**Kick-off: small under-ride rack carrier**

Our catalogue customers are small factories, stores and teaching labs. They move parts racks by hand and have no room for forklifts. We want to offer them a laser-guided AGV chassis that drives under a rack, lifts it, carries it and sets it down. Plan for 150 a year.

**The racks**
- Clear opening 620 mm wide and 300 mm high; depth 900 mm. The vehicle must not stick out.
- Load 150 kg, its centre up to 100 mm off the middle and 500 mm above the lifting surface.
- Rack feet at least 20 mm off the floor within 5 s. The load stays up if the power fails.

**Driving**
- At least 1.2 m/s laden.
- Turns on the spot, unladen, within 1,100 mm.
- Dusty, dry indoor concrete: 5% ramps, 5 mm sills, 30 mm gaps.
- Stops within 1 m from top speed.
- Stops within 10 mm of the rack's middle.

**Energy**
- 12 hours on a charge at an average draw of 140 W.
- Docks itself on our existing 48 V, 20 A charger, whose two sprung contacts stand 64 and 96 mm above the floor.

**Handling and safety**
- No more than 110 kg with its battery, the limit of our customers' lift tables.
- Anyone beside it can stop it from either side and see its state from any side.
- It stops for obstacles all round. ISO 3691-4 applies; tell me plainly which zones the vehicle may work in.

Processes and suppliers are open.

The designer's answer:

The rack sets the envelope, and height is the scarce dimension. Under a 300 mm opening I put the lifting surface at 270 mm. A 60 mm stroke then takes up the 30 mm gap and raises the feet another 30 mm. For driving I assume the heaviest vehicle allowed, 110 + 150 = 260 kg. A 5% ramp asks 128 N, a start at 0.5 m/s² 130 N and rolling at 2% 51 N, together 309 N.

**Where the wheels go**

Two driven wheels at one end with casters at the other would be simplest. With the axle 300 mm behind the middle, though, the far corners sweep a circle of about 1,460 mm. With the drive wheels at mid-length the 785 x 540 mm body turns within 914 mm, but it then needs casters at both ends.

Six wheels on a rigid frame lose grip on the first sill. So each drive wheel shares a rocker with a rear caster, and the two front casters share a beam. The body stands on three pivots and all six wheels follow the floor. Swing is limited to 3° by steel stops.

The rocker pivots' position is a compromise. The load 100 mm back moves the common centre of mass 64 mm back (150 × 100 / 233, with a vehicle of only 83 kg, since a light one tips sooner). That centre is about 580 mm high, so a 0.5 m/s² start shifts its effect another 30 mm. Pivots 100 mm behind the middle would leave 6 mm of margin; at 170 mm they leave 76 mm. But pivots so far back unload the drive wheels. A coil spring of 585 N, 64 mm ahead of each pivot, presses the wheel down with 37 N·m. The pair also tips the body back, which takes 33 mm of that margin (75 N·m / 2,286 N). A start up a 5% ramp takes another 29 mm, so 14 mm remain at the worst. I estimate 1,140 N on the two tyres laden, so the 309 N need a friction of 0.27.

At the foot of a 5% ramp the rocker tilts about 1.8° against the body. A 2 mm gap over its polyurethane buffer, 64 mm from the pivot, allows just that.

The rocker is 10 mm S235. Its weakest section is the neck over the caster, 25 mm high. With the load centred and the caster trailing, its wheel bears about 300 N, 82 mm away, which makes 24 MPa. Even the whole 260 kg on that one caster would make 201 MPa, under the 235 MPa at which S235 yields. It turns on an overhung 20 mm pin in two 6004 bearings.

**Driving torque**

The 309 N at a 75 mm wheel radius make 11.6 N·m a wheel. A 400 W servo of 1.27 N·m through 15:1 gives about 17 N·m after losses. I hold the speed to 1.4 m/s.

In-line gearmotors don't fit. Between the rockers are 406 mm; two 140 mm motors and a 44 mm camera on the centre line leave 41 mm for each gearbox. So I use right-angle gearboxes, with the motors lying lengthwise and tilted up 15° to clear the lift belt and the plate. The wheel is a 6061 hub with a TPU tyre moulded into two grooves and a knurl.

**Lifting without height**

A scissor lift is flat but starts badly. With 400 mm arms starting at 50 mm height, the push is 1,590 N / 0.126 = 12.6 kN. A single central column would stand where the cameras must look up and down.

I choose four Tr20 x 4 screws under four posts, 340 mm apart across and 410 mm along. With the load off-centre both ways, one post takes about 900 N. Each post is a hollow chromed tube with a bronze nut in its foot, so it also keeps dust off the screw. The force goes by nut, screw, pulley, spacer, a double-row bearing and its housing into the base plate; the stands above guide the posts and carry none of it.

One belt turns all four screws, so they can't get out of step as four motors could. Raising 162 kg of load, deck and posts takes 1,590 × 0.004 / (2π × 0.31) = 3.3 N·m. A 200 W servo through 10:1 offers 6.4 N·m before gearbox losses, at 20 mm/s. The thread's lead angle of 4° is below the friction angle of about 9° that the 0.31 implies, and the motor has a spring brake, so the load stays up unpowered. The price is that nobody can lower the deck by hand.

The deck is 10 mm 6061. With 1,472 N in the middle of the 410 mm span, the 425 mm of plate left beside its centre hole sees 21 MPa; even three times that at the hole's edge is far below its yield of about 240 MPa.

**Seeing out of a closed box**

Between cover and lowered deck are 57 mm. Two 270° scanners on a diagonal look out through that gap. At 70 mm tall they must be sunk through the cover, which leaves 25 mm for fingers under the deck. I know of no safety-rated scanner of 50 x 50 x 70 mm, so I accept unrated ones and restrict the zone. One camera reads floor codes through the base plate; another reads rack codes through the deck. The floor camera's hole has no window against dust yet, and needs one.

**Making 150 a year**

This volume suits laser-cut sheet, sawn bar, turning and welding, with almost no tooling. The frame is a 5 mm S235 plate with stands of bent flat bar. After welding, each stand is faced and bored in line with its screw's hole, because welding would spoil any earlier alignment. The shell is one 1.5 mm strip rolled round the corners, with a single seam. The screen housing has facets that folding can't give, so it is printed in PA12. The caster hoods are spun aluminium. Motors, gearboxes, casters, bearings, battery and most controls are bought; the I/O board is our own.

**Wiring, building, servicing**

Two troughs carry the cables past the wheels, the 48 V leads in the right one and most signals in the left. Loops of 40 mm radius feed the motors on the rockers. Everything wired to the shell ends in one keyed plug, reachable once the cover is off.

The order is: welded frame; screws, belt and posts; rockers and beam, each built aside; electrics and battery; then the shell from above, with shims at its screws; cover; deck. With shell and wheel guard off, a wheel comes off with its rocker in place. Changing the belt is a workshop job, with posts and lift motor plate out.

**Against the brief**

- Rack opening and depth: met. The stop buttons make it 550 mm wide and the screw heads 791 mm long; it is 270 mm high.
- Lift: met, 30 mm under the feet, in 3 s for the full stroke. An off-centre load may heel the body by an estimated 0.9°, which takes 5 mm of that on one side. It holds without power.
- 150 kg off-centre: met by calculation only while the controller keeps starts and curves to 0.5 m/s² and reversing to 0.3 m/s. With the load 100 mm back I estimate that the front casters lift at about 1.2 m/s² on the level, and the motors can exceed that. Towards a front corner, the line between the front pivot and a rocker's runs 125 mm from the middle. The load takes 64 mm of that, a 1.5 m/s² stop 35 mm and the curve 27 mm; the springs give back 13 mm, so 12 mm remain. Tipping is to be tested, including a power failure in reverse or in a curve. The safety relay reckons all three from both wheels' speeds and stops the drives if one is passed. A dead stop from 0.3 m/s can raise the centre of mass only 0.3² / (2 × 9.81) = 5 mm; to pass the rear casters, 234 mm behind it, it would have to rise √(580² + 234²) - 580 = 45 mm.
- Speed: met on the level and up ramps, 1.4 m/s. Down ramps it is held to your 1.2 m/s, which stands only if the stop from there passes its test. Turning: met, 914 mm.
- Ramps, sills, gaps: to be tested. A sill asks an estimated friction of 0.43, and dust may take that away. If the tyres slip here or in the stops below, they need a compound with more grip, since stronger springs would use up the 14 mm left against tipping.
- Stopping: to be tested. On the level 1.4² / (2 × 1.5) = 0.65 m, which leaves 0.25 s for scanners and relay to react. Down a ramp that would need a friction of up to 0.55. There the controller slows it to 1.2 m/s and sets the drivers to brake more gently: after the same 0.25 s, 1.2² / (2 × 0.7) = 1.03 m/s² will do. With the slope's 0.49 m/s² the friction falls to 0.55 × 1.52 / 1.99 = 0.42, about the 0.41 of the level stop; both need trying on a dusty floor.
- 10 mm at the rack: to be tested.
- 12 hours: missed as soon as the battery ages. It holds 48 V × 35 Ah = 1,680 Wh, exactly 12 h at 140 W, which leaves no reserve. A pack of 35 / 0.8 = 44 Ah must replace it, to last until a fifth is lost; it weighs about 4 kg more and is some 254 × 44 / 35 - 254 = 65 mm longer. The bay is hemmed in, so the body must grow by as much, to 856 mm over the screw heads and at most 914 + 65 = 979 mm in the turn, if it grows equally at both ends, which the brief allows. Grown at one end only, it would stick out from under a centred rack. Where wheels, posts and electrics then stand has to be worked out.
- Charger: contacts at 64 and 96 mm, met. Each opening is only 5.2 mm high, so docking with worn tyres is to be tested. First I need the thickness of your charger's contacts, which sets how far the tyres may wear.
- Mass: open until the first one is weighed. My sum of the parts, which the specification states, is 94 kg, or 98 kg with the larger battery, and the longer body and the low sensors take some of the 12 kg that are left.
- Stop buttons on both sides and light strips round all four corners: met, as long as the rack's own sides are open.
- Obstacles: missed for low things. The scanners look out about 230 mm above the floor, so whatever is lower passes unseen. Sensors looking out low on all four sides must stop the drives too; their reach and their openings in the shell have to be worked out.
- ISO 3691-4: the vehicle may work only in zones closed to people, since the scanners aren't rated to protect them. There is no bumper. Each zone needs a fence, at extra cost, whose gate stops the vehicle. While the gate is shut, a safety relay there sends fail-safe messages by Wi-Fi, which the controller hands to the vehicle's own relay; if none comes for 0.5 s, the drives stop. Down a ramp, with 0.25 s for the relay to react, that takes 0.5 + 0.25 + 1.2 / 1.03 = 1.92 s, in which a person walks 1.92 × 1.6 = 3.1 m, so a gate must stand at least 3.5 m from any route. Once it has been opened, only a button outside the fence starts the messages again. It must stand where the whole zone can be seen, and be pressed only when nobody is left inside. Whether the Wi-Fi holds in every corner is to be tested in each zone. The longer body with its larger battery, the low sensors and the floor camera's window aren't in the model that follows, and all three hold up its release.
- 150 a year: no process here stands in the way.

design.py (build123d, millimetres) builds the pieces and their assembly, and ends with product, the parts list, where each made piece names the folder of its shop programs. Its other words: bodies: what moves as one, the first standing still; joins: how the copies of a body hold; joints: a tree, each at 0 in the pose drawn; stops: copies that meet at the end of a range; couples: gears, screws, belts and cables; rolls: how it runs on the floor; springs: their two ends; cables: drawn only; order: each copy with the way it comes from, and how far; show: about six seconds of the product at work; along: threaded on before the wire is fixed; bends: pressed aside as the other moves; carries: the load of its use; yearly: how many are made in a year; spec: the ratings, loads, sizes and flows of such a product; drives: what moves each axis; tools: tool points with their payload. Part 1 of 4:

FILE: design.py
import math
from functools import cache

from build123d import *

# Laser-guided under-ride lifting AGV for 150 kg. It drives toward +y; screen and charging contacts are at the rear.

CLEAR = {3: 3.4, 4: 4.5, 5: 5.5, 6: 6.6, 8: 9}  # clearance holes, ISO 273 medium
LEAD_IN = 0.5
EDGE_BREAK = 0.3  # on cut edges that a hand meets
TIGHT = 0.01  # interference of ball bearings: journals k5, seats N7
SIDES = (-1, 1)  # left, right

# Shell and cover
WIDTH, LENGTH, CORNER_R = 540, 785, 50
SHELL_T, SHELL_BOTTOM, SHELL_TOP, SEAM = 1.5, 28, 200, 0.2
SHELL_SCREW_Z, SHELL_SCREW_X, SHELL_SCREW_Y, SILL_Y = 38, 77, 145, 10
COVER_T, COVER_EDGE_R, COVER_SCREW_IN, COVER_SCREW_X, COVER_SCREW_Y = 3, 1.5, 15, 170, (-145, 145, 172)
RIM_W, RIM_T, SIDE_RIM_L, END_RIM_L, RIM_HOLE = 26, 3, 470, 70, 8.7
SHELL_HOLE, COVER_HOLE = 6.5, 7.5  # wide, since the screws go into weldments
LIGHT_Z, LIGHT_H, LIGHT_T, LIGHT_END_R, LIGHT_END_X, LIGHT_END_Y, BOND = 184, 10, 3, 4, 168, 250, 0.3
CHARGE_SLOT_L, CHARGE_SLOT_H, CHARGE_Z = 130, 8, (64, 96)
RECESS_W, RECESS_Z, RECESS_SLOPE = 130, 138, 45
FACET_X, FACET_Z, FACET_DEPTH, RECESS_BLEND, FACET_BLEND = 94, 158, 50, 4, 10
SHELL_NOTCH = [(RECESS_W / 2, RECESS_Z), (RECESS_W / 2, FACET_Z), (FACET_X, SHELL_TOP)]  # the right side of the recess in the rear wall
SCREEN_W, SCREEN_H, SCREEN_UP = 72, 54, 46
HOUSING_WALL, HOUSING_LAP, SCREEN_SCREWS, SCREEN_BOSS_H = 3, 12, (110, 50), 7
CUP_W, CUP_R, CUP_DEPTH, STOP_Y, STOP_Z, STOP_TRAVEL = 58, 3, 16, -172, 147, 4
BUTTON_Y, BUTTON_Z, BUTTON_HOLE = -248, 144, 22.3
ISOLATOR_Y, ISOLATOR_Z, ISOLATOR_BODY = -305, 143, (40, 40, 30)
RELEASE_Y, RELEASE_Z, RELEASE_L, RELEASE_TURN = -112, 152, 40, 45  # the brakes' key switch, beside the right stop button
SCANNERS = [(-203, 291), (185, -273)]
SCANNER_HOLE, SCANNER_W, SCANNER_COLLAR, SCANNER_WINDOW = 80, 50, 8, 12
SCANNER_H, FINGER_GAP = 70, 25  # a scanner is sunk through the cover, which leaves room for a finger under the lowered deck
SCANNER_SEAT_D, SCANNER_SEAT_T, SCANNER_PLAY, GASKET_T, GASKET_GRIP = 94, 3, 1.5, 6, 2.5
LENS_HOLE, LENS_WINDOW_D, LENS_WINDOW_T, ANTENNAS = 40, 56, 3, [(s * 100, -20) for s in SIDES]

# Deck
DECK_W, DECK_L, DECK_T, DECK_TOP, DECK_EDGE_R = 525, 760, 10, 270, 2
DECK_HOLE, ARC_R, ARC_W, ARC_ANGLE = 100, 310, 70, 40
POST_X, POST_FRONT, POST_REAR, POST_D = 170, 215, -195, 30
POST_FLATS, POST_FLAT_H, POST_SOCKET, SOCKET_L, SOCKET_R, SOCKET_PLAY, CSK_D = 24, 10, 3, 34, 6.5, 0.3, 17.9
SCANNER_Z = DECK_TOP - DECK_T - FINGER_GAP - SCANNER_H
JACKS = [(-POST_X, POST_REAR), (POST_X, POST_REAR), (POST_X, POST_FRONT), (-POST_X, POST_FRONT)]

# Frame
BASE_Z, BASE_T, BASE_PLAY = 25, 5, 1  # plate, sills and lugs all stand this far inside the shell
FLOOR = BASE_Z + BASE_T
LUG_W, LUG_T, LUG_H, SILL_L, SILL_H, SILL_LEAD = 25, 6, 20, 500, 30, 3
REST_L, REST_W, REST_Y, SHIM_W, SHIM_H = 30, 8, 230, 16, 21
STAND_W, STAND_L, STAND_T, STAND_TOP = 55, 76, 6, 190
STAND_BOLT_X, STAND_BOLT_Z = 12, 149
JACK_BORE, JACK_FIT, STAND_SKIM = 38, 0.04, 1  # after welding, a stand is faced, and bored (H7) in line with the plate
BULKHEAD_T, BULKHEAD_H, BULKHEAD_HOLES, CROSS_BAR_T, CROSS_BAR_H = 4, 70, (70, 30, 110), 5, 40
TROUGH_W, TROUGH_H, TROUGH_T, TROUGH_Z, TROUGH_GAP = 50, 24, 2, 156, 14
TROUGH_LUG, TROUGH_BOLT_X, TROUGH_BOLT_IN, TROUGH_HOLE = (40, 34, 6), 11, 25, 6.5
TRIM_WALL, TRIM_H, TRIM_GRIP, TIE_W, TIE_T, TIE_Y, MOTOR_TIE_Z = 1, 7, 0.4, 4.8, 1.2, (-70, 20), -62
STAND_GAP = POST_FRONT - POST_REAR - STAND_L
TROUGH_L = STAND_GAP - 2 * TROUGH_GAP
FLOOR_HOLE, SPEAKER_Y, SPEAKER_SCREWS, SOUND_HOLE, SOUND_R = 50, -100, 54, 10, 17

# Running gear
WHEEL_D, WHEEL_W, WHEEL_X, HUB_D, HUB_RIM_D = 150, 35, 216, 136, 124
HUB_DISH, HUB_WEB, HUB_BORE, RIM_GROOVE_W, RIM_GROOVE_DEPTH, RIM_GROOVE_PITCH = 3, 9, 20, 4, 1.5, 19
DOWEL_SLOT, DOWEL_SLOT_DEPTH, DOWEL_SUNK = (6, 5.05), 6.5, 6  # the hub's slot, radial by across; the depth of the flange's dowel hole
AXLE_Z = WHEEL_D / 2
OUTPUT_D, OUTPUT_PCD, OUTPUT_H, OUTPUT_SUNK, OUTPUT_TAP_L, WHEEL_DOWEL = 40, 31.5, 19.5, 20, 8, 5  # ISO 9409-1-31.5-7-M5: seven screws and a dowel, 45 degrees apart
GEARBOX_PILOT, GEARBOX_PILOT_H, GEARBOX_PCD, GEARBOX_FLANGE, GEARBOX_FLANGE_T = 64, 7, 79, 86, 4  # flange gearbox of size 64, with eight plain holes of 4.5
GEARBOX_REACH, GEARBOX_INPUT = 95, 63
SERVO_W, SERVO_PILOT, SERVO_PCD, SERVO_SHAFT, SERVO_FLANGE = 60, 50, 70, 14, 7  # 60 mm servo face
DRIVE_MOTOR_L, LIFT_MOTOR_L, MOTOR_TILT, DRIVE_RATIO, LIFT_RATIO = 140, 112, 15, 15, 10
ARM_X, ARM_T, ARM_FOOT, ROCKER_TOP, RING_R, SWING = 208, 10, 26, 42, 48, 3
BEAM_T, BEAM_TOP, BEAM_TIP, BEAM_SLOT, BEAM_SLOT_AT = 15, 37, 26, (64, 32), (70, 5.5)
PIVOT_Y = -170  # far back, so that the body stands firm; the springs make up the drive wheels' load
SPRING_X, SPRING_ARM = 236, 64  # a traction spring stands in the wheel's track, this far ahead of the pivot
SPRING_WIRE, SPRING_D, SPRING_COILS, SPRING_FREE, SPRING_L, SPRING_CAP_T = 4.5, 28, 5.5, 58, 48, 3  # 58 N/mm, 585 N as fitted
SPRING_POST_D, SPRING_SPIGOT, SPRING_TAP_L, SPRING_LUG, SPRING_LUG_HOLE = 13, 9, 24, (42, 35, 10), 16
ROCKER_BUFFER = (13.5, 32, 40)  # elastomer spring ISO 10069-1: bore, outside, height; about 375 N/mm
BUFFER_GAP = 2  # over a rocker's buffer, so that the drive wheel follows the floor freely at the foot of a 5% ramp
BEAM_BUFFER_D, BEAM_BUFFER_H, BEAM_BUFFER_X = 25, 20, 100  # about 350 N/mm; the level beam squeezes both by 1 mm
SPRING_Z = FLOOR + ROCKER_BUFFER[2] + BUFFER_GAP + SPRING_LUG[2]
PIN_D, PIN_BODY, PIN_SHOULDER, PIN_FLANGE, PIN_FLANGE_T, PIN_PCD = 20, 25, 22, 48, 6, 37
PIN_STEP, PIN_SPACER, PIN_CLIP, PIN_END = 1, 12, (19, 23.4, 1.2), 3.5  # circlip DIN 471: groove, mean outside, thickness
PIVOT_BEARING = (20, 27, 42, 12)  # 6004: bore, inner ring, outside, width
SEAT_T, SEAT_W, SEAT_FOOT_L, SEAT_FOOT_H, SEAT_SCREWS, SEAT_LIP_D, SEAT_DOWEL = 16, 50, 76, 11, 65, 36, 6
CASTER_D, CASTER_W, CASTER_H, CASTER_TRAIL = 65, 40, 85, 20  # wider than the 30 mm gap that it must cross
CASTER_PLATE, CASTER_PLATE_T, CASTER_BOLTS, CASTER_RING, FORK_T, FORK_GAP = (77, 67), 4, (61.5, 51.5), 60, 3, 1.5
REAR_CASTER, FRONT_CASTER, CASTER_HOLE, PAD, PAD_T = (200, -318), (180, 321), 125, (80, 70), 6
HOOD_D, HOOD_T, HOOD_DEPTH, HOOD_R, HOOD_GAP = 118, 1, 61, 5, 3
PAD_Z = CASTER_H + HOOD_T
CASTERS = [(s * x, y) for x, y in (REAR_CASTER, FRONT_CASTER) for s in SIDES]
SWING_STOP_D, SWING_STOP_H, SWING_STOP_OFF = 12, 15, 70
WINDOW_L, WINDOW_GAP, RING_WINDOW_L, RING_WINDOW_W = 138, 3, 76, 22
GUARD_X, GUARD_W, GUARD_L, GUARD_H, GUARD_T, GUARD_SEAM = 199, 67, 162, 135, 2, 0.3  # outside sizes, from its inner wall
GUARD_FOOT, GUARD_EDGE, GUARD_PLAY, GEARBOX_WAY, ROCKER_WAY = 22, 7, 2, (92, 100), 84

# Lift
STROKE, OVERRUN, LEAD, SCREW_D, SCREW_ROOT, NUT_BORE, NUT_ROOT = 60, 2, 4, 20, 15.5, 16, 20.5  # Tr20 x 4, ISO 2904
FLANK, SCREW_GROOVE, NUT_GROOVE = 15, 1.33, 1.5  # half the thread angle; widths at the roots
JOURNAL_D, COLLAR_D, COLLAR_H, RELIEF_D, RELIEF_L, SPACER_D, SPACER_H = 12, 24, 3, 15, 8, 17, 4
SCREW_CLIP, BORE_CLIP, CLIP_PLAY = (11.5, 16, 1), (27, 33.7, 1.2), 0.1  # circlips DIN 471 and 472: inside, outside, thickness
RADIAL_BEARING = (12, 17.1, 32, 15.9)  # 3201: two rows of balls back to back, which take the load and the belt's tilting moment
HOUSING_D, HOUSING_H, HOUSING_PILOT_H, HOUSING_LIP_D, JACK_PCD = 58, 17, 6, 26, 47
PULLEY_D, PULLEY_H, PULLEY_TEETH, PULLEY_FLANGE, BELT_W, BELT_T = 46.6, 20, 30, 52, 15, 1.7  # HTD 5M
KEY_W, KEY_L, KEY_SUNK = 4, 14, 2.5  # DIN 6885 A
NUT_D, NUT_L, NUT_FLANGE, NUT_FLANGE_H, NUT_PRESS, NUT_SINK = 26, 32, 37, 8, 0.05, 2.5
POST_BORE, POST_BORE_L, POST_TAP_L, POST_PLAY, GREASE_WAY = 21, 150, 20, 0.2, 6.8  # the chrome takes 0.03 of the play
GUIDE_FLANGE, GUIDE_FLANGE_H, GUIDE_LAND, GUIDE_RELIEF = 56, 5, 20, 31  # a post bears on the land alone, and may lean half a degree in it
WIPER_BORE, WIPER_D, WIPER_T = 29.5, 39.5, 6
SHROUD_D, SHROUD_WALL, SHROUD_Z, SHROUD_L, SHROUD_SCREW_Z, SHROUD_SCREW_L, SHROUD_HOLE = 45, 3, 68, 92, 152, 4, 10
IDLER_D, IDLER_H, IDLER_BORE, IDLER_FOOT_D, IDLER_X, LOOP_IDLER_X = 40, 18, 8, 22, 75, 9.5
LIFT_MOTOR_Y, LIFT_REACH, LIFT_PILOT, LIFT_PCD = 140, 82, 40, 52
PILLAR_H, MOTOR_PLATE_T, MOTOR_PLATE_X, MOTOR_PLATE_Y, TENSION = 45, 5, (-64, 45), (82, 232), 12
PLATE_EAR, PLATE_NOTCH_X, PLATE_NOTCH_W, PUSH_POST, PUSH_POST_H, PUSH_SCREW_L = 24, 8, 36, (23, 130), 56, 30
MOTOR_PILLARS = [(-35, 95), (-72, 220), (28, 95), (28, 220)]  # all four are open from above, beside the gearmotor
PULLEY_Z = 47
RADIAL_Z = PULLEY_Z - SPACER_H - RADIAL_BEARING[3]
SCREW_Z = FLOOR - HOUSING_PILOT_H
NUT_Z = PULLEY_Z + PULLEY_H + COLLAR_H + OVERRUN
SCREW_L = NUT_Z + NUT_L + STROKE + OVERRUN - SCREW_Z
POST_SEAT = NUT_L - NUT_FLANGE_H + 1
POST_Z = NUT_Z + NUT_FLANGE_H
POST_L = DECK_TOP - DECK_T + POST_SOCKET - POST_Z
GUIDE_L = STAND_TOP - (POST_Z + STROKE + OVERRUN)
IDLER_TAPER, IDLER_SPIGOT, IDLER_TAP_L = 4, 12, 15
IDLER_Z = PULLEY_Z + (PULLEY_H - IDLER_H) / 2
BELT_STEP = PULLEY_D / 2 + BELT_T + IDLER_D / 2
IDLERS = [(IDLER_X, POST_REAR + BELT_STEP), (IDLER_X, POST_FRONT - BELT_STEP), (LOOP_IDLER_X, POST_FRONT - BELT_STEP), (-IDLER_X, POST_REAR + BELT_STEP)]
LIFT_MOTOR_X = BELT_STEP - IDLER_X
TRAY_Z = FLOOR + PILLAR_H
SENSOR_Z = [NUT_Z + NUT_FLANGE_H / 2 + up for up in (0, STROKE)]
SENSOR_GAP, SENSOR_L = 1, 40

# Battery and electrics
BATTERY, BATTERY_Y = (272, 254, 115), -173
GRIP_X, GRIP_WELL, GRIP_BAR = 98, (56, 110, 34), (14, 10)  # a recessed handle at each side
TRAY_T, TRAY_W, TRAY_LIP, TONGUE_W, TONGUE_L, TRAY_WINDOW = 2, 281, 20, 136, 22, (100, 130)
BATTERY_PILLARS = [(s * 112, y) for s in SIDES for y in (-80, -270)]
RUBBER, RUBBER_X, SQUEEZE = (25, 240, 6), 75, 2  # soft sponge rubber, which the straps squeeze by a third at 25 kPa
STRAP_W, STRAP_T, STRAP_X, STRAP_FOOT, STRAP_SCREW_Y, STRAP_PLAY = 25, 2, 50, 19, 140, 1
BATTERY_Z = TRAY_Z + TRAY_T + RUBBER[2] - SQUEEZE
SHELF_W, SHELF_Y, SHELF_T, SHELF_R, TALL_PILLAR_H = 500, (262, 386), 3, 35, 90
SHELF_PILLARS = [(s * x, y) for x, y in ((242, 272), (95, 375)) for s in SIDES]
SHELF_TOP = FLOOR + TALL_PILLAR_H + SHELF_T
BRACKET_T, BRACKET_W, BRACKET_DROP, SCANNER_SCREWS, SCANNER_PLUGS = 3, 66, 26, 38, {"network": (9, 12), "safety": (-9, 12)}
CAMERA_W, CAMERA_H, CAMERA_Z, CAMERA_SCREWS, CAMERA_FOOT = 44, 45, (130, 140), 28, 32
BLOCK, CONTACT, CONTACT_BACK, LIP_PLAY, LIP_END = (170, 20, 50), (60, 10, 5), 1, 0.3, 2
SOCKET_AT, SOCKET_BRACKET = (-205, -309, 133), (-65, 22, 139)  # the bracket's left edge, right edge and reach, from its stand
SHELL_PLUG, PLUG_NOSE, PLUG_NOSE_PLAY, PLUG_KEY, PLUG_SCREWS, LEAD_PITCH = (44, 96, 28), (28, 68, 10), 0.2, 8, 84, (8, 12)
CONTACT_PLAY, CONTACT_SCREWS, BLOCK_STUDS, STUD_L, SLEEVE_D = 0.2, 36, 150, 30, 5
BLOCK_Z = sum(CHARGE_Z) / 2
SLEEVE_L = BLOCK[1] - CONTACT_BACK - CONTACT[1]
BOARD, BOARD_R, BOARD_AT, BOARD_SCREWS, BOARD_STANDOFF = (100, 80, 1.6), 3, (-183, 326), (90, 70), 10
BOARD_Z = SHELF_TOP - SHELF_T + BOARD_STANDOFF
BOARD_PLUGS = {"supply": (-30, -33), "controller": (-12, -33), "relay": (7, -33), "switch": (22, -33), "start": (42, -14), "low sensor": (42, 2),
               "high sensor": (42, 18), "lamp 1": (-27, 33), "lamp 2": (-11, 33), "lamp 3": (5, 33), "lamp 4": (21, 33)}
EAR_L, EAR_T, PLUG = 12, 3, (11, 11, 8)
# Cased units, each with two screw ears along its y: its size, and where the plugs stand on its top
UNITS = {
    "driver": ((28, 124, 80), {"motor": (0, -52), "encoder": (0, -34), "24 V": (0, -16), "SS1 and STO": (0, 0), "speed": (0, 16), "CAN": (0, 34), "power": (0, 52)}),
    "converter": ((28, 124, 80), {"plus": (0, -48), "minus": (0, -24), "backup": (0, 0), "out": (0, 24)}),
    "contactor": ((44, 40, 58), {"in": (-14, -11), "out": (14, -11), "coil": (-14, 11), "precharge": (14, 11)}),
    "fuse": ((36, 52, 24), {"in": (10, -17), "out": (-10, -17), "tap in": (-10, 1), "converter": (10, 1), "precharge": (10, 17)}),
    "charge fuse": ((36, 52, 24), {"contact plus": (-10, 16), "contact minus": (-10, -16), "socket": (0, 0), "plus": (10, 16), "minus": (10, -16)}),
    "precharge": ((36, 60, 30), {"in": (0, -20), "out": (0, 0), "coil": (0, 20)}),
    "backup": ((44, 80, 50), {"supply": (10, 25), "button": (10, 5), "relay": (10, -15), "driver 1": (-10, 25), "driver 2": (-10, -15), "driver 3": (-10, 5)}),
    "bus": ((36, 50, 24), {"plus": (10, -17), "minus": (-10, -17), "left": (-10, 17), "lift": (-10, 0), "right": (10, 17), "converter": (10, 0)}),
    "relay": ((84, 96, 45), {"supply": (-30, 34), "scanner 1": (-30, 12), "stop 1": (-30, -12), "drive 3": (-30, -34), "release": (-10, 34), "stop 2": (-10, 12), "speed 1": (-10, -12),
                             "drive 1": (-10, -34), "watchdog": (10, 34), "coil": (10, 12), "precharge": (10, -12), "drive 2": (10, -34), "field": (30, 34), "scanner 2": (30, 12),
                             "speed 2": (30, -12)}),
    "socket": ((60, 100, 28), {}),
    "switch": ((44, 66, 22), {"supply": (10, 22), "uplink": (10, -22), "scanner 1": (-10, 22), "scanner 2": (-10, -22), "camera 1": (-10, 0), "camera 2": (10, 0)}),
    "controller": ((96, 130, 36), {"supply": (30, 50), "uplink": (10, 50), "CAN 1": (-10, 50), "CAN 2": (-30, -50), "CAN 3": (-30, 50), "battery": (-30, -10),
                                   "screen": (-30, -30), "speaker": (-30, 30), "radio 1": (0, 20), "radio 2": (0, -20), "watchdog": (30, 30), "field": (30, 10)}),
}
DRIVER_X, DRIVER_Y = (214, 244), 180
ACROSS = (0, 0, 90)
DRIVERS = [Location((x, DRIVER_Y, FLOOR)) for x in (-DRIVER_X[0], DRIVER_X[0], -DRIVER_X[1])]  # left wheel, right wheel, lift
PLACE = {"converter": Location((DRIVER_X[1], DRIVER_Y, FLOOR)), "contactor": Location((101, -340, FLOOR), ACROSS), "fuse": Location((-95, -338, FLOOR), ACROSS),
         "charge fuse": Location((0, -342, FLOOR), ACROSS), "precharge": Location((156, -79, FLOOR)), "backup": Location((-POST_X, 89, FLOOR)),
         "bus": Location((-108, 321, SHELF_TOP)), "relay": Location((48, 324, SHELF_TOP)), "switch": Location((-42, 346, SHELF_TOP), ACROSS),
         "controller": Location((168, 328, SHELF_TOP), ACROSS), "socket": Location(SOCKET_AT)}
BATTERY_PLUGS = {"plus": (-24, -14), "minus": (24, -14), "charge plus": (-8, -14), "charge minus": (8, -14), "CAN": (-24, 6), "wake": (-8, 6)}
ISOLATOR_PLUGS, AUX_PLUGS = {"in": (-10, 9), "out": (-10, -7)}, {"in": (9, 0), "out": (-7, 0)}
# The leads of the shell's connector, in two rows from rear to front, the lower row first
PLUG_LEADS = ["switch in", "switch out", "socket", "contact plus", "contact minus", "screen", "wake", "start",
              "stop 2", "key", "lamp 3", "lamp 4", "lamp 2", "lamp 1", "release", "stop 1"]
SOCKET_LEADS = ["switch in", "switch out", "socket", "contact plus", "contact minus", "screen", "stop 2", "stop 1",
                "tap", "wake", "lamp 4", "lamp 3", "lamp 2", "lamp 1", "start", "release"]

UP, DOWN = (0, 0, 1), (0, 0, -1)
ON = (Align.CENTER, Align.CENTER, Align.MIN)
UNDER = (Align.CENTER, Align.CENTER, Align.MAX)
FLIP = Rot(180, 0, 0)


# ---------------------------------------------------------------- sketches and patterns that several pieces share

def at(origin, z=UP, x=None):
    return Location(Plane(origin, x_dir=x, z_dir=z))


def circle_of(pcd, count, start=0):
    return [(pcd / 2 * math.cos(a), pcd / 2 * math.sin(a)) for a in (math.radians(start + 360 * k / count) for k in range(count))]


def corners(w, h):
    return [(sx * w / 2, sy * h / 2) for sx in SIDES for sy in SIDES]


def half_section(*points):
    """The section of a turned piece, as (radius, z)."""
    with BuildSketch(Plane.XZ) as section:
        Polygon(*points, align=None)
    return section.sketch


def ring_section(bore, outside, z0, z1, edge=LEAD_IN):
    """The section of a ring with its four edges broken."""
    with BuildSketch(Plane.XZ) as section:
        with Locations((bore / 2, z0)):
            Rectangle((outside - bore) / 2, z1 - z0, align=Align.MIN)
        chamfer(section.vertices(), edge)
    return section.sketch


def clip_groove(clip, z):
    """The section of the room that a circlip takes, from z up."""
    inside, outside, t = clip
    return half_section((inside / 2, z), (outside / 2, z), (outside / 2, z + t + CLIP_PLAY), (inside / 2, z + t + CLIP_PLAY))


def bent_section(plane, points, t):
    """Sheet of thickness t along a centre line, with inside radii of t."""
    with BuildSketch(plane) as section:
        with BuildLine():
            FilletPolyline(*points, radius=1.5 * t)
        trace(line_width=t)
    return section.sketch.clean()


def holes(plane, points, d):
    with BuildSketch(plane) as pattern:
        with Locations(*points):
            Circle(d / 2)
    return pattern.sketch


def blind_hole(d, depth):
    """A drilled hole with its 118 degree point, from z = 0 down."""
    with BuildPart() as hole:
        revolve(half_section((0, 0), (d / 2, 0), (d / 2, -depth), (0, -depth - 0.3 * d)), Axis.Z)
    return hole.part


def tapped_hole(size, depth):
    """The thread at its major diameter, and the tap drill three pitches deeper."""
    pitch = {3: 0.5, 4: 0.7, 5: 0.8, 8: 1.25}[size]
    with BuildPart() as hole:
        Cylinder(size / 2, depth, align=UNDER)
        add(blind_hole(round(size - pitch, 1), depth + 3 * pitch))
    return hole.part


def thread_turn(root_r, root_w, open_r, z):
    """One right-hand turn of a trapezoidal groove, starting on +x at height z."""
    open_w = root_w + 2 * abs(open_r - root_r) * math.tan(math.radians(FLANK))
    with BuildPart() as turn:
        with BuildLine() as path:
            Helix(LEAD, LEAD, SCREW_D / 2, center=(0, 0, z))
        sweep(half_section((root_r, z - root_w / 2), (open_r, z - open_w / 2), (open_r, z + open_w / 2), (root_r, z + root_w / 2)), path.line, is_frenet=True)
    return turn.part


def body_outline(inset=0, z=0):
    with BuildSketch(Plane.XY.offset(z)) as outline:
        RectangleRounded(WIDTH - 2 * inset, LENGTH - 2 * inset, CORNER_R - inset)
    return outline.sketch


def corner_band(inset, t, h, end_r, shorter=0):
    """A strip that follows a corner of the shell, about the corner's centre: the end wall is on +y, the side wall on +x."""
    r = CORNER_R - inset - t / 2
    end_leg, side_leg = WIDTH / 2 - CORNER_R - LIGHT_END_X - shorter, LENGTH / 2 - CORNER_R - LIGHT_END_Y - shorter
    with BuildPart() as band:
        with BuildSketch():
            with BuildLine():
                FilletPolyline((-end_leg, r), (r, r), (r, -side_leg), radius=r)
            trace(line_width=t)
        extrude(amount=h / 2, both=True)
        fillet([e for e in band.edges().filter_by(GeomType.LINE) if abs(e.length - t) < 1e-4], end_r)
    return band.part


def ears(kind):
    return [(0, s * (UNITS[kind][0][1] + EAR_L) / 2) for s in SIDES]


def plan(place, points):
    """Where points of a placed piece lie in the plan."""
    return [tuple((place * Pos(*p)).position)[:2] for p in points]


# ---------------------------------------------------------------- places

SHELL_SCREWS = [at((sx * WIDTH / 2, SILL_Y + sy * SHELL_SCREW_Y, SHELL_SCREW_Z), (sx, 0, 0), (0, sx, 0)) for sx in SIDES for sy in SIDES] + [
    at((sx * SHELL_SCREW_X, sy * LENGTH / 2, SHELL_SCREW_Z), (0, sy, 0), (-sy, 0, 0)) for sx in SIDES for sy in SIDES]
COVER_SCREWS = [(s * (WIDTH / 2 - COVER_SCREW_IN), y) for s in SIDES for y in COVER_SCREW_Y] + corners(2 * COVER_SCREW_X, LENGTH - 2 * COVER_SCREW_IN)
LIGHTS = [at((sx * (WIDTH / 2 - CORNER_R), sy * (LENGTH / 2 - CORNER_R), LIGHT_Z), (0, 0, sx * sy), (sx, 0, 0)) for sx in SIDES for sy in SIDES]
STOPS = [at((s * (WIDTH / 2 - CUP_DEPTH), STOP_Y, STOP_Z), (s, 0, 0), (0, s, 0)) for s in SIDES]
BUTTONS = [at((s * WIDTH / 2, BUTTON_Y, BUTTON_Z), (s, 0, 0), (0, s, 0)) for s in SIDES]
ISOLATOR = at((WIDTH / 2 - CUP_DEPTH, ISOLATOR_Y, ISOLATOR_Z), (1, 0, 0), (0, 1, 0))
RELEASE = at((WIDTH / 2, RELEASE_Y, RELEASE_Z), (1, 0, 0), (0, 1, 0))
AUX_FACE = at((0, ISOLATOR_BODY[1] / 2, -SHELL_T - ISOLATOR_BODY[2] / 2), (0, 1, 0), (1, 0, 0))
PANEL_HOLES = STOPS + BUTTONS + [RELEASE]
REAR_WALL = Location((0, -LENGTH / 2, RECESS_Z))
SLOPE = Plane((0, 0, 0), x_dir=(1, 0, 0), z_dir=(0, -math.sin(math.radians(RECESS_SLOPE)), math.cos(math.radians(RECESS_SLOPE))))
SCREEN = REAR_WALL * SLOPE.location * Pos(0, SCREEN_UP, -HOUSING_WALL)
PIVOTS = [at((s * ARM_X, PIVOT_Y, AXLE_Z), (1, 0, 0), (0, 1, 0)) for s in SIDES] + [at((0, FRONT_CASTER[1], AXLE_Z), (0, -1, 0), (1, 0, 0))]
PINS = [PIVOTS[0] * Rot(0, 180, 0), PIVOTS[1]]
ROCKER_SEATS = [ARM_T / 2 + PIN_FLANGE_T + PIN_STEP + out for out in (0, 2 * PIVOT_BEARING[3] + PIN_SPACER)]
# A rocker's two seats stand back to back outboard of it, clear of the lift; the beam swings between its two
SEATS = [pin * Pos(0, 0, out) * Rot(0, turn, 0) for pin in PINS for out, turn in zip(ROCKER_SEATS, (0, 180))] + [PIVOTS[2] * Rot(0, turn, 0) * Pos(0, 0, PIN_SHOULDER) for turn in (0, 180)]
SEAT_FEET = [xy for seat in SEATS for xy in plan(seat, [(s * SEAT_SCREWS / 2, 0, SEAT_T / 2) for s in SIDES])]
SEAT_DOWELS = [xy for seat in SEATS[:5] for xy in plan(seat, [(0, 0, SEAT_T / 2)])]  # the beam's second seat finds its place by its bearing
SWING_STOPS = [xy for pivot in PIVOTS for xy in plan(pivot, [(s * SWING_STOP_OFF, 0, 0) for s in SIDES])]
SPRINGS = [(s * SPRING_X, PIVOT_Y + SPRING_ARM) for s in SIDES]
BEAM_BUFFERS = [(s * BEAM_BUFFER_X, FRONT_CASTER[1]) for s in SIDES]
GEARBOXES = [at((s * (ARM_X - ARM_T / 2), 0, AXLE_Z), (s, 0, 0), (0, 0, -s)) * Rot(0, 0, s * MOTOR_TILT) for s in SIDES]
LIFT_GEARBOX = at((LIFT_MOTOR_X, LIFT_MOTOR_Y, TRAY_Z + MOTOR_PLATE_T), DOWN, (-1, 0, 0))
MOTORS = [box * at((0, GEARBOX_INPUT, -GEARBOX_REACH), (0, -1, 0), (0, 0, s)) for box, s in zip(GEARBOXES, SIDES)] + [LIFT_GEARBOX * at((0, GEARBOX_INPUT, -LIFT_REACH), (0, -1, 0), (0, 0, -1))]
WHEELS = [box * Pos(0, 0, WHEEL_X - ARM_X + ARM_T / 2) for box in GEARBOXES]
HUB_FACE = OUTPUT_H - (WHEEL_X - ARM_X + ARM_T / 2)
WHEEL_BOLTS, GEARBOX_BOLTS, PIN_BOLTS = circle_of(OUTPUT_PCD, 8)[1:], circle_of(GEARBOX_PCD, 8), circle_of(PIN_PCD, 4, 45)
SERVO_BOLTS, LIFT_BOLTS, JACK_BOLTS = circle_of(SERVO_PCD, 4, 45), circle_of(LIFT_PCD, 4, 45), circle_of(JACK_PCD, 4, 45)
GUARDS = [Location((s * GUARD_X, 0, FLOOR)) for s in SIDES]
GUARD_SILL = WIDTH / 2 - SHELL_T - BASE_PLAY - LUG_T - GUARD_PLAY - GUARD_X
GUARD_BOLTS = [(GUARD_SILL / 2, GUARD_L / 2 + GUARD_FOOT - GUARD_EDGE), (GUARD_EDGE - GUARD_FOOT, -(GUARD_L + GEARBOX_WAY[0]) / 4 + GUARD_T)]
GUARD_FEET = [(s * (GUARD_X + x), y) for s in SIDES for x, y in GUARD_BOLTS]
TROUGHS = [Location((s * POST_X, (POST_FRONT + POST_REAR) / 2, TROUGH_Z)) for s in SIDES]
TROUGH_BOLTS = corners(2 * TROUGH_BOLT_X, STAND_GAP - 2 * TROUGH_BOLT_IN)
BRACKETS = [Location((-POST_X, POST_FRONT + STAND_L / 2, SCANNER_Z)), Location((POST_X, POST_REAR - STAND_L / 2, SCANNER_Z), (0, 0, 180))]
SOCKET_MOUNT = Location((-POST_X, POST_REAR - STAND_L / 2, SOCKET_AT[2]))
SCANNER_PLACES = [Location((x, y, SCANNER_Z), (0, 0, turn)) for (x, y), turn in zip(SCANNERS, (45, 225))]
SENSORS = [at((POST_X, POST_FRONT - NUT_FLANGE / 2 - SENSOR_GAP, z), (0, -1, 0), (1, 0, 0)) for z in SENSOR_Z]
CAMERAS = [Location((0, 0, CAMERA_Z[0]), (0, 180, 0)), Location((0, 0, CAMERA_Z[1]))]
CAMERA_BOLTS = [(s * CAMERA_SCREWS / 2, z + way * CAMERA_H / 2) for z, way in zip(CAMERA_Z, SIDES) for s in SIDES]
CAMERA_FEET = [(s * CAMERA_SCREWS / 2, CAMERA_W / 2 + CAMERA_FOOT - 9) for s in SIDES]
STRAP_BOLTS = corners(2 * STRAP_X, 2 * STRAP_SCREW_Y)
SCANNER_SIDE = at((SCANNER_W / 2, 0, 0), (1, 0, 0), (0, 1, 0))
SPEAKER_BOLTS = [(x, SPEAKER_Y + y) for x, y in corners(SPEAKER_SCREWS, SPEAKER_SCREWS)]
FLOOR_EARS = [xy for place in DRIVERS for xy in plan(place, ears("driver"))] + [xy for kind in ("converter", "contactor", "fuse", "charge fuse", "precharge", "backup") for xy in plan(PLACE[kind], ears(kind))]
SHELF_EARS = [xy for kind in ("bus", "relay", "switch", "controller") for xy in plan(PLACE[kind], ears(kind))]
SOCKET_EARS, PLUG_BOLTS = plan(PLACE["socket"], ears("socket")), [(0, s * PLUG_SCREWS / 2) for s in SIDES]
SOCKET_H = UNITS["socket"][0][2]
BOARD_POSTS = plan(Pos(*BOARD_AT), corners(*BOARD_SCREWS))


# ---------------------------------------------------------------- the outside

def post_socket():
    """Takes a post by its flats, so that the post can't turn."""
    with BuildSketch() as socket:
        RectangleRounded(POST_FLATS + SOCKET_PLAY, SOCKET_L, SOCKET_R)
    return socket.sketch


def make_deck():
    """Origin: the middle of the top face."""
    socket = post_socket()
    with BuildPart() as deck:
        with BuildSketch():
            RectangleRounded(DECK_W, DECK_L, CORNER_R)
            Circle(DECK_HOLE / 2, mode=Mode.SUBTRACT)
            for middle in (90, 270):
                with BuildLine(mode=Mode.PRIVATE) as arc:
                    CenterArc((0, 0), ARC_R, middle - ARC_ANGLE / 2, ARC_ANGLE)
                SlotArc(arc.edge(), ARC_W, mode=Mode.SUBTRACT)
        extrude(amount=-DECK_T)
        fillet(deck.edges().group_by(Axis.Z)[-1], DECK_EDGE_R)
        chamfer(deck.edges().group_by(Axis.Z)[0], EDGE_BREAK)
        with Locations(*JACKS):
            CounterSinkHole(CLEAR[8] / 2, CSK_D / 2, counter_sink_angle=90)
        with BuildSketch(Plane.XY.offset(-DECK_T)):
            with Locations(*JACKS):
                add(socket)
        extrude(amount=POST_SOCKET, mode=Mode.SUBTRACT)
    return deck.part


def make_cover():
    """Origin: the middle of the underside."""
    rear = -LENGTH / 2
    back = rear + (SHELL_TOP + COVER_T / 2 - RECESS_Z) / math.tan(math.radians(RECESS_SLOPE))
    notch = [(FACET_X, rear), (RECESS_W / 2, rear + FACET_DEPTH), (RECESS_W / 2, back)]
    with BuildPart() as cover:
        with BuildSketch():
            add(body_outline())
            Polygon(*notch, *[(-x, y) for x, y in reversed(notch)], align=None, mode=Mode.SUBTRACT)
            fillet([v for v in vertices() if abs(v.X) <= FACET_X], RECESS_BLEND)
        extrude(amount=COVER_T)
        fillet(cover.edges().group_by(Axis.Z)[-1], COVER_EDGE_R)
        for points, d in ((JACKS, POST_D + 4), (SCANNERS, SCANNER_HOLE), (COVER_SCREWS, COVER_HOLE), ([(0, 0)], LENS_HOLE), (ANTENNAS, 10.5)):
            extrude(holes(Plane.XY, points, d), COVER_T, mode=Mode.SUBTRACT)
    return cover.part


def make_shell():
    """One strip, rolled at the four corners and welded at the front. Origin: on the floor, in the middle."""
    # The seam is drawn open, as it is before it is welded and ground flush
    # The outer edges of both rims, the stop recesses and the screen's notch are broken by EDGE_BREAK, and drawn square
    with BuildPart() as shell:
        with BuildSketch(Plane.XY.offset(SHELL_BOTTOM)):
            add(body_outline())
            add(body_outline(SHELL_T), mode=Mode.SUBTRACT)
            with Locations((0, LENGTH / 2)):
                Rectangle(SEAM, 4 * SHELL_T, mode=Mode.SUBTRACT)
        extrude(amount=SHELL_TOP - SHELL_BOTTOM)
        with BuildSketch(Plane.XZ.offset(LENGTH / 2)):
            Polygon(*SHELL_NOTCH, *[(-x, z) for x, z in reversed(SHELL_NOTCH)], align=None)
            with Locations(*[(0, z) for z in CHARGE_Z]):
                Rectangle(CHARGE_SLOT_L, CHARGE_SLOT_H)
        extrude(amount=-SHELL_T, mode=Mode.SUBTRACT)
        with BuildSketch(Plane.YZ):  # the right wall has a second stop recess and the charging socket
            with Locations((STOP_Y, STOP_Z)):
                RectangleRounded(CUP_W, CUP_W, CUP_R)
            with Locations((BUTTON_Y, BUTTON_Z)):
                Circle(BUTTON_HOLE / 2)
        extrude(amount=WIDTH / 2, both=True, mode=Mode.SUBTRACT)
        with BuildSketch(Plane(ISOLATOR)):
            RectangleRounded(CUP_W, CUP_W, CUP_R)
        extrude(amount=CUP_DEPTH, mode=Mode.SUBTRACT)
        with Locations(RELEASE):
            Hole(BUTTON_HOLE / 2, 2 * SHELL_T)
        light_slot = corner_band(-1, SHELL_T + 2, LIGHT_H + 2 * BOND, LIGHT_END_R + BOND, -BOND)
        with Locations((0, 0, BOND)), Locations(*LIGHTS):  # a diffuser lies on its slot's lower edge; the adhesive fills the play
            add(light_slot, mode=Mode.SUBTRACT)
        with Locations(*SHELL_SCREWS):
            Hole(SHELL_HOLE / 2, 2 * SHELL_T)
    return shell.part


def rim(length, screws):
    """A strip welded inside the shell's top edge, with clinch nuts for the cover's screws. Origin: on the wall, at its top face."""
    with BuildPart() as strip:
        with BuildSketch():
            Rectangle(length, RIM_W, align=(Align.CENTER, Align.MAX))
            fillet(vertices().group_by(Axis.Y)[0], 5)
            with Locations(*[(x, SHELL_T - COVER_SCREW_IN) for x in screws]):
                Circle(RIM_HOLE / 2, mode=Mode.SUBTRACT)
        extrude(amount=-RIM_T)
    return strip.part


def make_side_rim():
    return rim(SIDE_RIM_L, COVER_SCREW_Y)


def make_end_rim():
    return rim(END_RIM_L, (0,))


def make_shell_rest():
    """Welded inside a side wall; it sets the shell down on the sill, with the screw holes in line. Origin: on the wall, at its underside."""
    with BuildPart() as rest:
        with BuildSketch():
            Rectangle(REST_L, REST_W, align=(Align.CENTER, Align.MAX))
            fillet(vertices().group_by(Axis.Y)[0], 2)
        extrude(amount=RIM_T)
    return rest.part


def make_shell_shim():
    """Pushed up behind the seated shell at each screw; it is also cut 0.5 and 1.5 thick, to suit the gap. Origin: on the screw, in its outer face."""
    with BuildPart() as shim:
        with BuildSketch():
            with Locations((0, BASE_Z - SHELL_SCREW_Z)):
                RectangleRounded(SHIM_W, SHIM_H, 3, align=(Align.CENTER, Align.MIN))
            Circle(SHELL_HOLE / 2, mode=Mode.SUBTRACT)
        extrude(amount=-BASE_PLAY)
    return shim.part


def make_stop_cup():
    """A folded box behind the wall's opening. Origin: the middle of its floor, z outward."""
    t, reach, flat = SHELL_T, (CUP_W + SHELL_T) / 2, CUP_W / 2 - SHELL_T
    section = [(-reach, CUP_DEPTH - t), (-reach, -t / 2), (reach, -t / 2), (reach, CUP_DEPTH - t)]
    with BuildPart() as cup:
        for plane in (Plane.XZ, Plane.YZ):
            extrude(bent_section(plane, section, t), flat, both=True)
        with PolarLocations(reach, 4), Locations((0, 0, t)):
            Box(t, CUP_W - 0.4, CUP_DEPTH - 2 * t, align=ON)
        Hole(BUTTON_HOLE / 2)
    return cup.part


def screen_recess(grow):
    """The room that the screen's slope, cheeks and facets enclose. Origin: the middle of the slope's lower edge."""
    top = SHELL_TOP - RECESS_Z
    apex = Vector(RECESS_W / 2, 0, FACET_Z - RECESS_Z)
    normal = (Vector(RECESS_W / 2, FACET_DEPTH, top) - apex).cross(Vector(FACET_X, 0, top) - apex)
    facet = Plane(apex, z_dir=normal if normal.Z > 0 else -normal).offset(-grow)
    stock = (Align.CENTER, Align.MIN, Align.MAX)
    with BuildPart() as recess:
        with Locations((0, -RECESS_BLEND, top)):
            Box(3 * FACET_X, 2 * top, 2 * top, align=stock)
        split(bisect_by=facet)
        split(bisect_by=Plane.YZ)
        mirror(about=Plane.YZ)
        with Locations((0, -RECESS_BLEND, top)):
            Box(RECESS_W + 2 * grow, 2 * top, 2 * top, align=stock)
        fillet(recess.edges().filter_by(Axis(apex, Vector(RECESS_W / 2, FACET_DEPTH, top) - apex)), FACET_BLEND - grow)
        split(bisect_by=SLOPE.offset(-grow))
        fillet(recess.faces().sort_by(Axis(SLOPE.origin, SLOPE.z_dir))[0].edges().filter_by(Axis(SLOPE.origin, SLOPE.y_dir)), RECESS_BLEND + grow)
    return recess.part


def make_screen_housing():
    """Bonded behind the rear wall by its flange. Origin: the middle of the slope's lower edge."""
    top, behind = SHELL_TOP - RECESS_Z, Plane(SLOPE.location * Pos(0, SCREEN_UP, -HOUSING_WALL))
    with BuildPart() as housing:
        add(screen_recess(HOUSING_WALL))
        split(bisect_by=Plane.XZ.offset(-SHELL_T), keep=Keep.BOTTOM)
        with BuildSketch(Plane.XZ.offset(-SHELL_T)):
            edge = [(RECESS_W / 2 + HOUSING_LAP, -HOUSING_LAP), (FACET_X + HOUSING_LAP, top - 2 * HOUSING_LAP), (FACET_X + HOUSING_LAP, top)]
            Polygon(*edge, *[(-x, z) for x, z in reversed(edge)], align=None)
        extrude(amount=-HOUSING_WALL)
        add(screen_recess(0), mode=Mode.SUBTRACT)
        with BuildSketch(behind):
            Rectangle(SCREEN_W, SCREEN_H)
        extrude(amount=HOUSING_WALL, mode=Mode.SUBTRACT)
        extrude(holes(behind, corners(*SCREEN_SCREWS), 9), -SCREEN_BOSS_H)  # bosses for M3 inserts
        extrude(holes(behind.offset(-SCREEN_BOSS_H), corners(*SCREEN_SCREWS), 4), SCREEN_BOSS_H - 1, mode=Mode.SUBTRACT)
    return housing.part


def make_light_diffuser():
    return corner_band(0, LIGHT_T, LIGHT_H, LIGHT_END_R)


# ---------------------------------------------------------------- frame

def make_base_plate():
    """Origin: the middle of the underside."""
    wheel_in, wheel_out = WHEEL_X - WINDOW_GAP, WIDTH / 2 - SHELL_T - BASE_PLAY - LUG_T  # up to the sill, so that a wheel can be drawn off its pilot and lifted out
    with BuildSketch() as window:
        with Locations((wheel_in, 0)):
            Rectangle(wheel_out - wheel_in, WINDOW_L, align=(Align.MIN, Align.CENTER))
            Rectangle(RING_WINDOW_W, RING_WINDOW_L, align=(Align.MAX, Align.CENTER))
        fillet(window.vertices(), 5)
    with BuildPart() as plate:
        with BuildSketch():
            add(body_outline(SHELL_T + BASE_PLAY))
            with PolarLocations(0, 2):
                add(window.sketch, mode=Mode.SUBTRACT)
        extrude(amount=BASE_T)
        for points, d in ((CASTERS, CASTER_HOLE), ([(0, 0)], FLOOR_HOLE), (plan(Pos(0, SPEAKER_Y), [(0, 0), *circle_of(2 * SOUND_R, 6)]), SOUND_HOLE)):
            extrude(holes(Plane.XY, points, d), BASE_T, mode=Mode.SUBTRACT)
        chamfer(plate.edges().group_by(Axis.Z)[0], EDGE_BREAK)
        drilled = [(JACKS, JACK_BORE), ([xy for jack in JACKS for xy in plan(Pos(*jack), JACK_BOLTS)], CLEAR[5]), (SEAT_DOWELS, SEAT_DOWEL), (IDLERS, IDLER_SPIGOT), (SPRINGS, SPRING_SPIGOT)]
        tapped = [(SPEAKER_BOLTS + FLOOR_EARS, 4),
                  (SEAT_FEET + SWING_STOPS + MOTOR_PILLARS + BATTERY_PILLARS + SHELF_PILLARS + CAMERA_FEET + GUARD_FEET, 5), (BEAM_BUFFERS, 6)]
        for points, d in drilled + tapped:
            extrude(holes(Plane.XY, points, d), BASE_T, mode=Mode.SUBTRACT)
    return plate.part


def make_lift_stand():
    """A bow of flat bar that carries a post's guide over the belt. Origin: on the base plate, on the post's axis; +y is the outer leg."""
    y, top = (STAND_L - STAND_T) / 2, STAND_TOP + STAND_SKIM - FLOOR - STAND_T / 2
    with BuildPart() as stand:
        extrude(bent_section(Plane.YZ, [(-y, 0), (-y, top), (y, top), (y, 0)], STAND_T), STAND_W / 2, both=True)
        split(bisect_by=Plane.XY.offset(STAND_TOP - FLOOR), keep=Keep.BOTTOM)
        for points, d in (([(0, 0)], JACK_BORE), (JACK_BOLTS, 4)):
            extrude(holes(Plane.XY.offset(top), points, d), STAND_T, both=True, mode=Mode.SUBTRACT)
        extrude(holes(Plane.XZ, [(s * STAND_BOLT_X, STAND_BOLT_Z - FLOOR) for s in SIDES], 5), -STAND_L, mode=Mode.SUBTRACT)
        extrude(holes(Plane.XZ, [(0, z - FLOOR) for z in SENSOR_Z], 8), STAND_L, mode=Mode.SUBTRACT)
    return stand.part

def make_trough_lug():
    """Welded to a stand's inner leg. Origin: on the leg, in its top face."""
    with BuildPart() as lug:
        Box(*TROUGH_LUG, align=(Align.CENTER, Align.MAX, Align.MAX))
        with Locations(*[(s * TROUGH_BOLT_X, -TROUGH_BOLT_IN) for s in SIDES]):
            Hole(5 / 2)
    return lug.part


def make_bulkhead():
    """Ties the two front stands together. Origin: the middle of its lower edge."""
    length, height, pitch = BULKHEAD_HOLES
    with BuildPart() as wall:
        with BuildSketch(Plane.XZ):
            Rectangle(2 * POST_X, BULKHEAD_H, align=(Align.CENTER, Align.MIN))
            fillet(vertices().group_by(Axis.Y)[-1], 5)
            with Locations((0, BULKHEAD_H / 2)), GridLocations(pitch, 0, 3, 1):
                SlotOverall(length, height, mode=Mode.SUBTRACT)
        extrude(amount=-BULKHEAD_T)
    return wall.part


def make_cross_bar():
    """Ties the two rear stands together under the battery, so that the rockers' load doesn't lean them. Origin: the middle of its lower front edge."""
    with BuildPart() as bar:
        Box(2 * POST_X, CROSS_BAR_T, CROSS_BAR_H, align=(Align.CENTER, Align.MAX, Align.MIN))
    return bar.part


def edge_bar(length, height, screws):
    """Flat bar flush with the base plate's edge, tapped for the shell and bevelled to lead it on. Origin: in its outer face, at the screws' height, z outward."""
    with BuildPart() as bar:
        with Locations((0, FLOOR - SHELL_SCREW_Z)):
            Box(length, height, LUG_T, align=(Align.CENTER, Align.MIN, Align.MAX))
        chamfer(bar.edges().group_by(Axis.Y)[-1].sort_by(Axis.Z)[-1], SILL_LEAD)
        with Locations(*[(x, 0) for x in screws]):
            Hole(5 / 2)
    return bar.part


def make_shell_lug():
    return edge_bar(LUG_W, LUG_H, (0,))


def make_side_sill():
    """Bridges the wheel's window."""
    return edge_bar(SILL_L, SILL_H, (-SHELL_SCREW_Y, SHELL_SCREW_Y))


def make_cable_trough():
    """Braces a front stand against a rear one and carries the cables past the wheel. Origin: the middle of its underside."""
    t, side = TROUGH_T, (TROUGH_W - TROUGH_T) / 2
    with BuildPart() as trough:
        extrude(bent_section(Plane.XZ, [(-side, TROUGH_H), (-side, t / 2), (side, t / 2), (side, TROUGH_H)], t), TROUGH_L / 2, both=True)
        extrude(holes(Plane.XY, TROUGH_BOLTS, TROUGH_HOLE), t, mode=Mode.SUBTRACT)
    return trough.part


def make_wheel_guard():
    """A folded box over the right wheel, down to the plate at both ends; sill and shell close its outer side. Origin: on the base plate, under the axle, in its inner wall's back."""
    t, bend, end, top = GUARD_T, 2 * GUARD_T, (GUARD_L - GUARD_T) / 2, GUARD_H - GUARD_T / 2
    way_w, way_h = GEARBOX_WAY
    with BuildPart() as guard:
        extrude(bent_section(Plane.XY, [(GUARD_W, -end), (t / 2, -end), (t / 2, end), (GUARD_W, end)], t), GUARD_H - bend, dir=UP)
        extrude(bent_section(Plane.XZ, [(t / 2, way_h), (t / 2, top), (GUARD_W, top)], t), GUARD_L / 2 - bend, both=True)
        with BuildSketch(Plane.YZ.offset(bend + t)):  # the roof laps over both end walls
            with Locations((0, top)):
                Rectangle(GUARD_L, t)
            with Locations(*[(s * end, GUARD_H - t - GUARD_SEAM) for s in SIDES]):
                Rectangle(t, bend, align=(Align.CENTER, Align.MAX))
        extrude(amount=GUARD_W - bend - t)
        with BuildSketch(Plane.YZ):  # way for the gearbox
            SlotOverall(2 * way_h, way_w, rotation=90)
        extrude(amount=t, mode=Mode.SUBTRACT)
        with Locations((0, -GUARD_L / 2)):  # way for the rocker
            Box(ARM_X + ARM_T / 2 + GUARD_PLAY - GUARD_X, bend, ROCKER_WAY, align=Align.MIN, mode=Mode.SUBTRACT)
        with Locations((GUARD_SILL, 0)):  # notches for the sill
            Box(GUARD_W, GUARD_L, SILL_H + GUARD_PLAY, align=(Align.MIN, Align.CENTER, Align.MIN), mode=Mode.SUBTRACT)
        with Locations((0, GUARD_L / 2 - bend - t)):  # front foot, with its relief
            Box(GUARD_W, bend + t, bend + t, align=Align.MIN, mode=Mode.SUBTRACT)
        extrude(bent_section(Plane.YZ.offset(bend + t), [(end, 2 * bend), (end, t / 2), (GUARD_L / 2 + GUARD_FOOT, t / 2)], t), GUARD_SILL - bend - t, dir=(1, 0, 0))
        Box(t, GUARD_L / 2, bend, align=(Align.MIN, Align.MAX, Align.MIN), mode=Mode.SUBTRACT)  # inner foot
        extrude(bent_section(Plane.XZ.offset(way_w / 2), [(t / 2, 2 * bend), (t / 2, t / 2), (-GUARD_FOOT, t / 2)], t), (GUARD_L - way_w) / 2 - bend, dir=(0, -1, 0))
        extrude(holes(Plane.XY, GUARD_BOLTS, CLEAR[6]), t, mode=Mode.SUBTRACT)
    return guard.part


def make_left_wheel_guard():
    with BuildPart() as guard:
        mirror(make_wheel_guard(), Plane.YZ)
    return guard.part


# ---------------------------------------------------------------- running gear

def arm_end(caster, pad, top, tip):
    """The outline from an arm's flat foot up beside the caster's hood, out over its pad and back."""
    seat, step, end = PAD_Z + PAD_T - AXLE_Z, caster - HOOD_D / 2 - HOOD_GAP, caster + pad / 2 - 6
    return [(step, -ARM_FOOT), (step, seat), (end, seat), (end, tip), (step, top)]


def make_rocker():
    """Origin: on the pivot, x toward the wheel."""
    wheel, end = (-PIVOT_Y, 0), arm_end(PIVOT_Y - REAR_CASTER[1], PAD[1], ROCKER_TOP, ROCKER_TOP)
    with BuildPart() as rocker:
        with BuildSketch():
            Polygon((wheel[0], -ARM_FOOT), (wheel[0], ARM_FOOT), *[(-x, y) for x, y in reversed(end)], align=None)
            with Locations(wheel):
                Circle(RING_R)
            fillet(vertices(), 5)
        extrude(amount=ARM_T / 2, both=True)
        bolts = plan(Location(wheel, 90 + MOTOR_TILT), GEARBOX_BOLTS)
        for points, d in (([wheel], GEARBOX_PILOT), ([(0, 0)], PIN_BODY), (bolts, CLEAR[4]), (PIN_BOLTS, CLEAR[5])):
            extrude(holes(Plane.XY, points, d), ARM_T, both=True, mode=Mode.SUBTRACT)
        chamfer([e for e in rocker.edges().filter_by(GeomType.CIRCLE).group_by(Axis.Z)[-1] if e.is_closed and e.radius > 10], LEAD_IN)
    return rocker.part


def make_caster_beam():
    """Origin: on the pivot."""
    end = arm_end(FRONT_CASTER[0], PAD[0], BEAM_TOP, BEAM_TIP)
    with BuildPart() as beam:
        with BuildSketch():
            Polygon(*end, *[(-x, y) for x, y in reversed(end)], align=None)
            fillet(vertices(), 4)
            with Locations(*[(s * BEAM_SLOT_AT[0], BEAM_SLOT_AT[1]) for s in SIDES]):
                SlotOverall(*BEAM_SLOT, mode=Mode.SUBTRACT)
        extrude(amount=BEAM_T / 2, both=True)
        for points, d in (([(0, 0)], PIN_BODY), (PIN_BOLTS, 5)):
            extrude(holes(Plane.XY, points, d), BEAM_T, both=True, mode=Mode.SUBTRACT)
        chamfer([e for e in beam.edges().filter_by(GeomType.CIRCLE).group_by(Axis.Z)[0] if e.is_closed and e.radius > 10], LEAD_IN)
    return beam.part


def make_caster_pad():
    with BuildPart() as pad:
        with BuildSketch():
            RectangleRounded(*PAD, 6)
            with Locations(*corners(*CASTER_BOLTS)):
                Circle(6 / 2, mode=Mode.SUBTRACT)
        extrude(amount=PAD_T)
    return pad.part


def make_caster_hood():
    """A spun cup, clamped between caster and pad. It reaches down through the base plate, so the caster runs outside the body. Origin: on the caster's plate."""
    r, t = (HOOD_D - HOOD_T) / 2, HOOD_T
    with BuildPart() as hood:
        with BuildSketch(Plane.XZ):
            with BuildLine():
                FilletPolyline((0, -t / 2), (r, -t / 2), (r, HOOD_DEPTH), radius=HOOD_R + t / 2)
            trace(line_width=t)
        revolve(axis=Axis.Z)
        extrude(holes(Plane.XY, corners(*CASTER_BOLTS), CLEAR[6]), -t, mode=Mode.SUBTRACT)
    return hood.part


def make_spring_lug():
    """Welded to a rocker's outer face, between its buffer and its spring. Origin: on their axis, in its underside; x points outboard."""
    with BuildPart() as lug:
        with Locations((ARM_X + ARM_T / 2 - SPRING_X, 0)):
            Box(*SPRING_LUG, align=(Align.MIN, Align.CENTER, Align.MIN))
        Hole(SPRING_LUG_HOLE / 2)
    return lug.part


def spring_post_outline():
    """From the spigot in the base plate up."""
    s, r, c, top = (SPRING_SPIGOT - 0.1) / 2, SPRING_POST_D / 2, LEAD_IN, SPRING_Z + SPRING_L - FLOOR
    return [(s - c, -BASE_T), (s, c - BASE_T), (s, 0), (r, 0), (r, top - c), (r - c, top)]


def make_spring_post():
    """Welded into the base plate from below. It guides buffer and spring, and its screw draws the spring down to length. Origin: on the plate."""
    outline = spring_post_outline()
    with BuildPart() as post:
        revolve(half_section((0, -BASE_T), *outline, (0, outline[-1][1])), Axis.Z)
        thread = tapped_hole(8, SPRING_TAP_L)
        with Locations((0, 0, outline[-1][1])):
            add(thread, mode=Mode.SUBTRACT)
    return post.part


def make_traction_spring():
    """The room that its coils take as fitted."""
    with BuildPart() as spring:
        Cylinder(SPRING_D / 2, SPRING_L, align=ON)
        Hole(SPRING_D / 2 - SPRING_WIRE)
    return spring.part


def pivot_pin_outline():
    """From the flange's end to the other."""
    j, b, f, c = (PIN_D + TIGHT) / 2, (PIN_BODY - 0.04) / 2, PIN_FLANGE / 2, LEAD_IN
    end, face = PIN_SHOULDER + PIVOT_BEARING[3], -BEAM_T / 2
    return [(j - c, -end), (j, c - end), (j, -PIN_SHOULDER), (b - c, -PIN_SHOULDER), (b, c - PIN_SHOULDER), (b, face - PIN_FLANGE_T), (f - c, face - PIN_FLANGE_T), (f, face - PIN_FLANGE_T + c),
            (f, face - c), (f - c, face), (b, face), (b, PIN_SHOULDER - c), (b - c, PIN_SHOULDER), (j, PIN_SHOULDER), (j, end - c), (j - c, end)]


def make_pivot_pin():
    """Origin: in the middle of the beam that it carries."""
    outline = pivot_pin_outline()
    with BuildPart() as pin:
        revolve(half_section((0, outline[0][1]), *outline, (0, outline[-1][1])), Axis.Z)
        extrude(holes(Plane.XY.offset(-BEAM_T / 2), PIN_BOLTS, CLEAR[5]), -PIN_FLANGE_T, mode=Mode.SUBTRACT)
    return pin.part


def rocker_pin_outline():
    """From the spigot in the rocker to the journal's end."""
    j, b, f, c = (PIN_D + TIGHT) / 2, (PIN_BODY - 0.04) / 2, PIN_FLANGE / 2, LEAD_IN
    face, back, shoulder, end = ARM_T / 2, ARM_T / 2 + PIN_FLANGE_T, ROCKER_SEATS[0], ROCKER_SEATS[1] + PIN_END
    return [(b - c, -face), (b, c - face), (b, face), (f - c, face), (f, face + c), (f, back - c), (f - c, back), (b, back), (b, shoulder), (j, shoulder), (j, end - c), (j - c, end)]


def make_rocker_pin():
    """Origin: in the middle of the rocker; z points outboard."""
    outline = rocker_pin_outline()
    with BuildPart() as pin:
        revolve(half_section((0, outline[0][1]), *outline, (0, outline[-1][1])), Axis.Z)
        revolve(clip_groove(PIN_CLIP, ROCKER_SEATS[1]), Axis.Z, mode=Mode.SUBTRACT)
        extrude(holes(Plane.XY.offset(ARM_T / 2), PIN_BOLTS, 5), PIN_FLANGE_T, mode=Mode.SUBTRACT)
    return pin.part
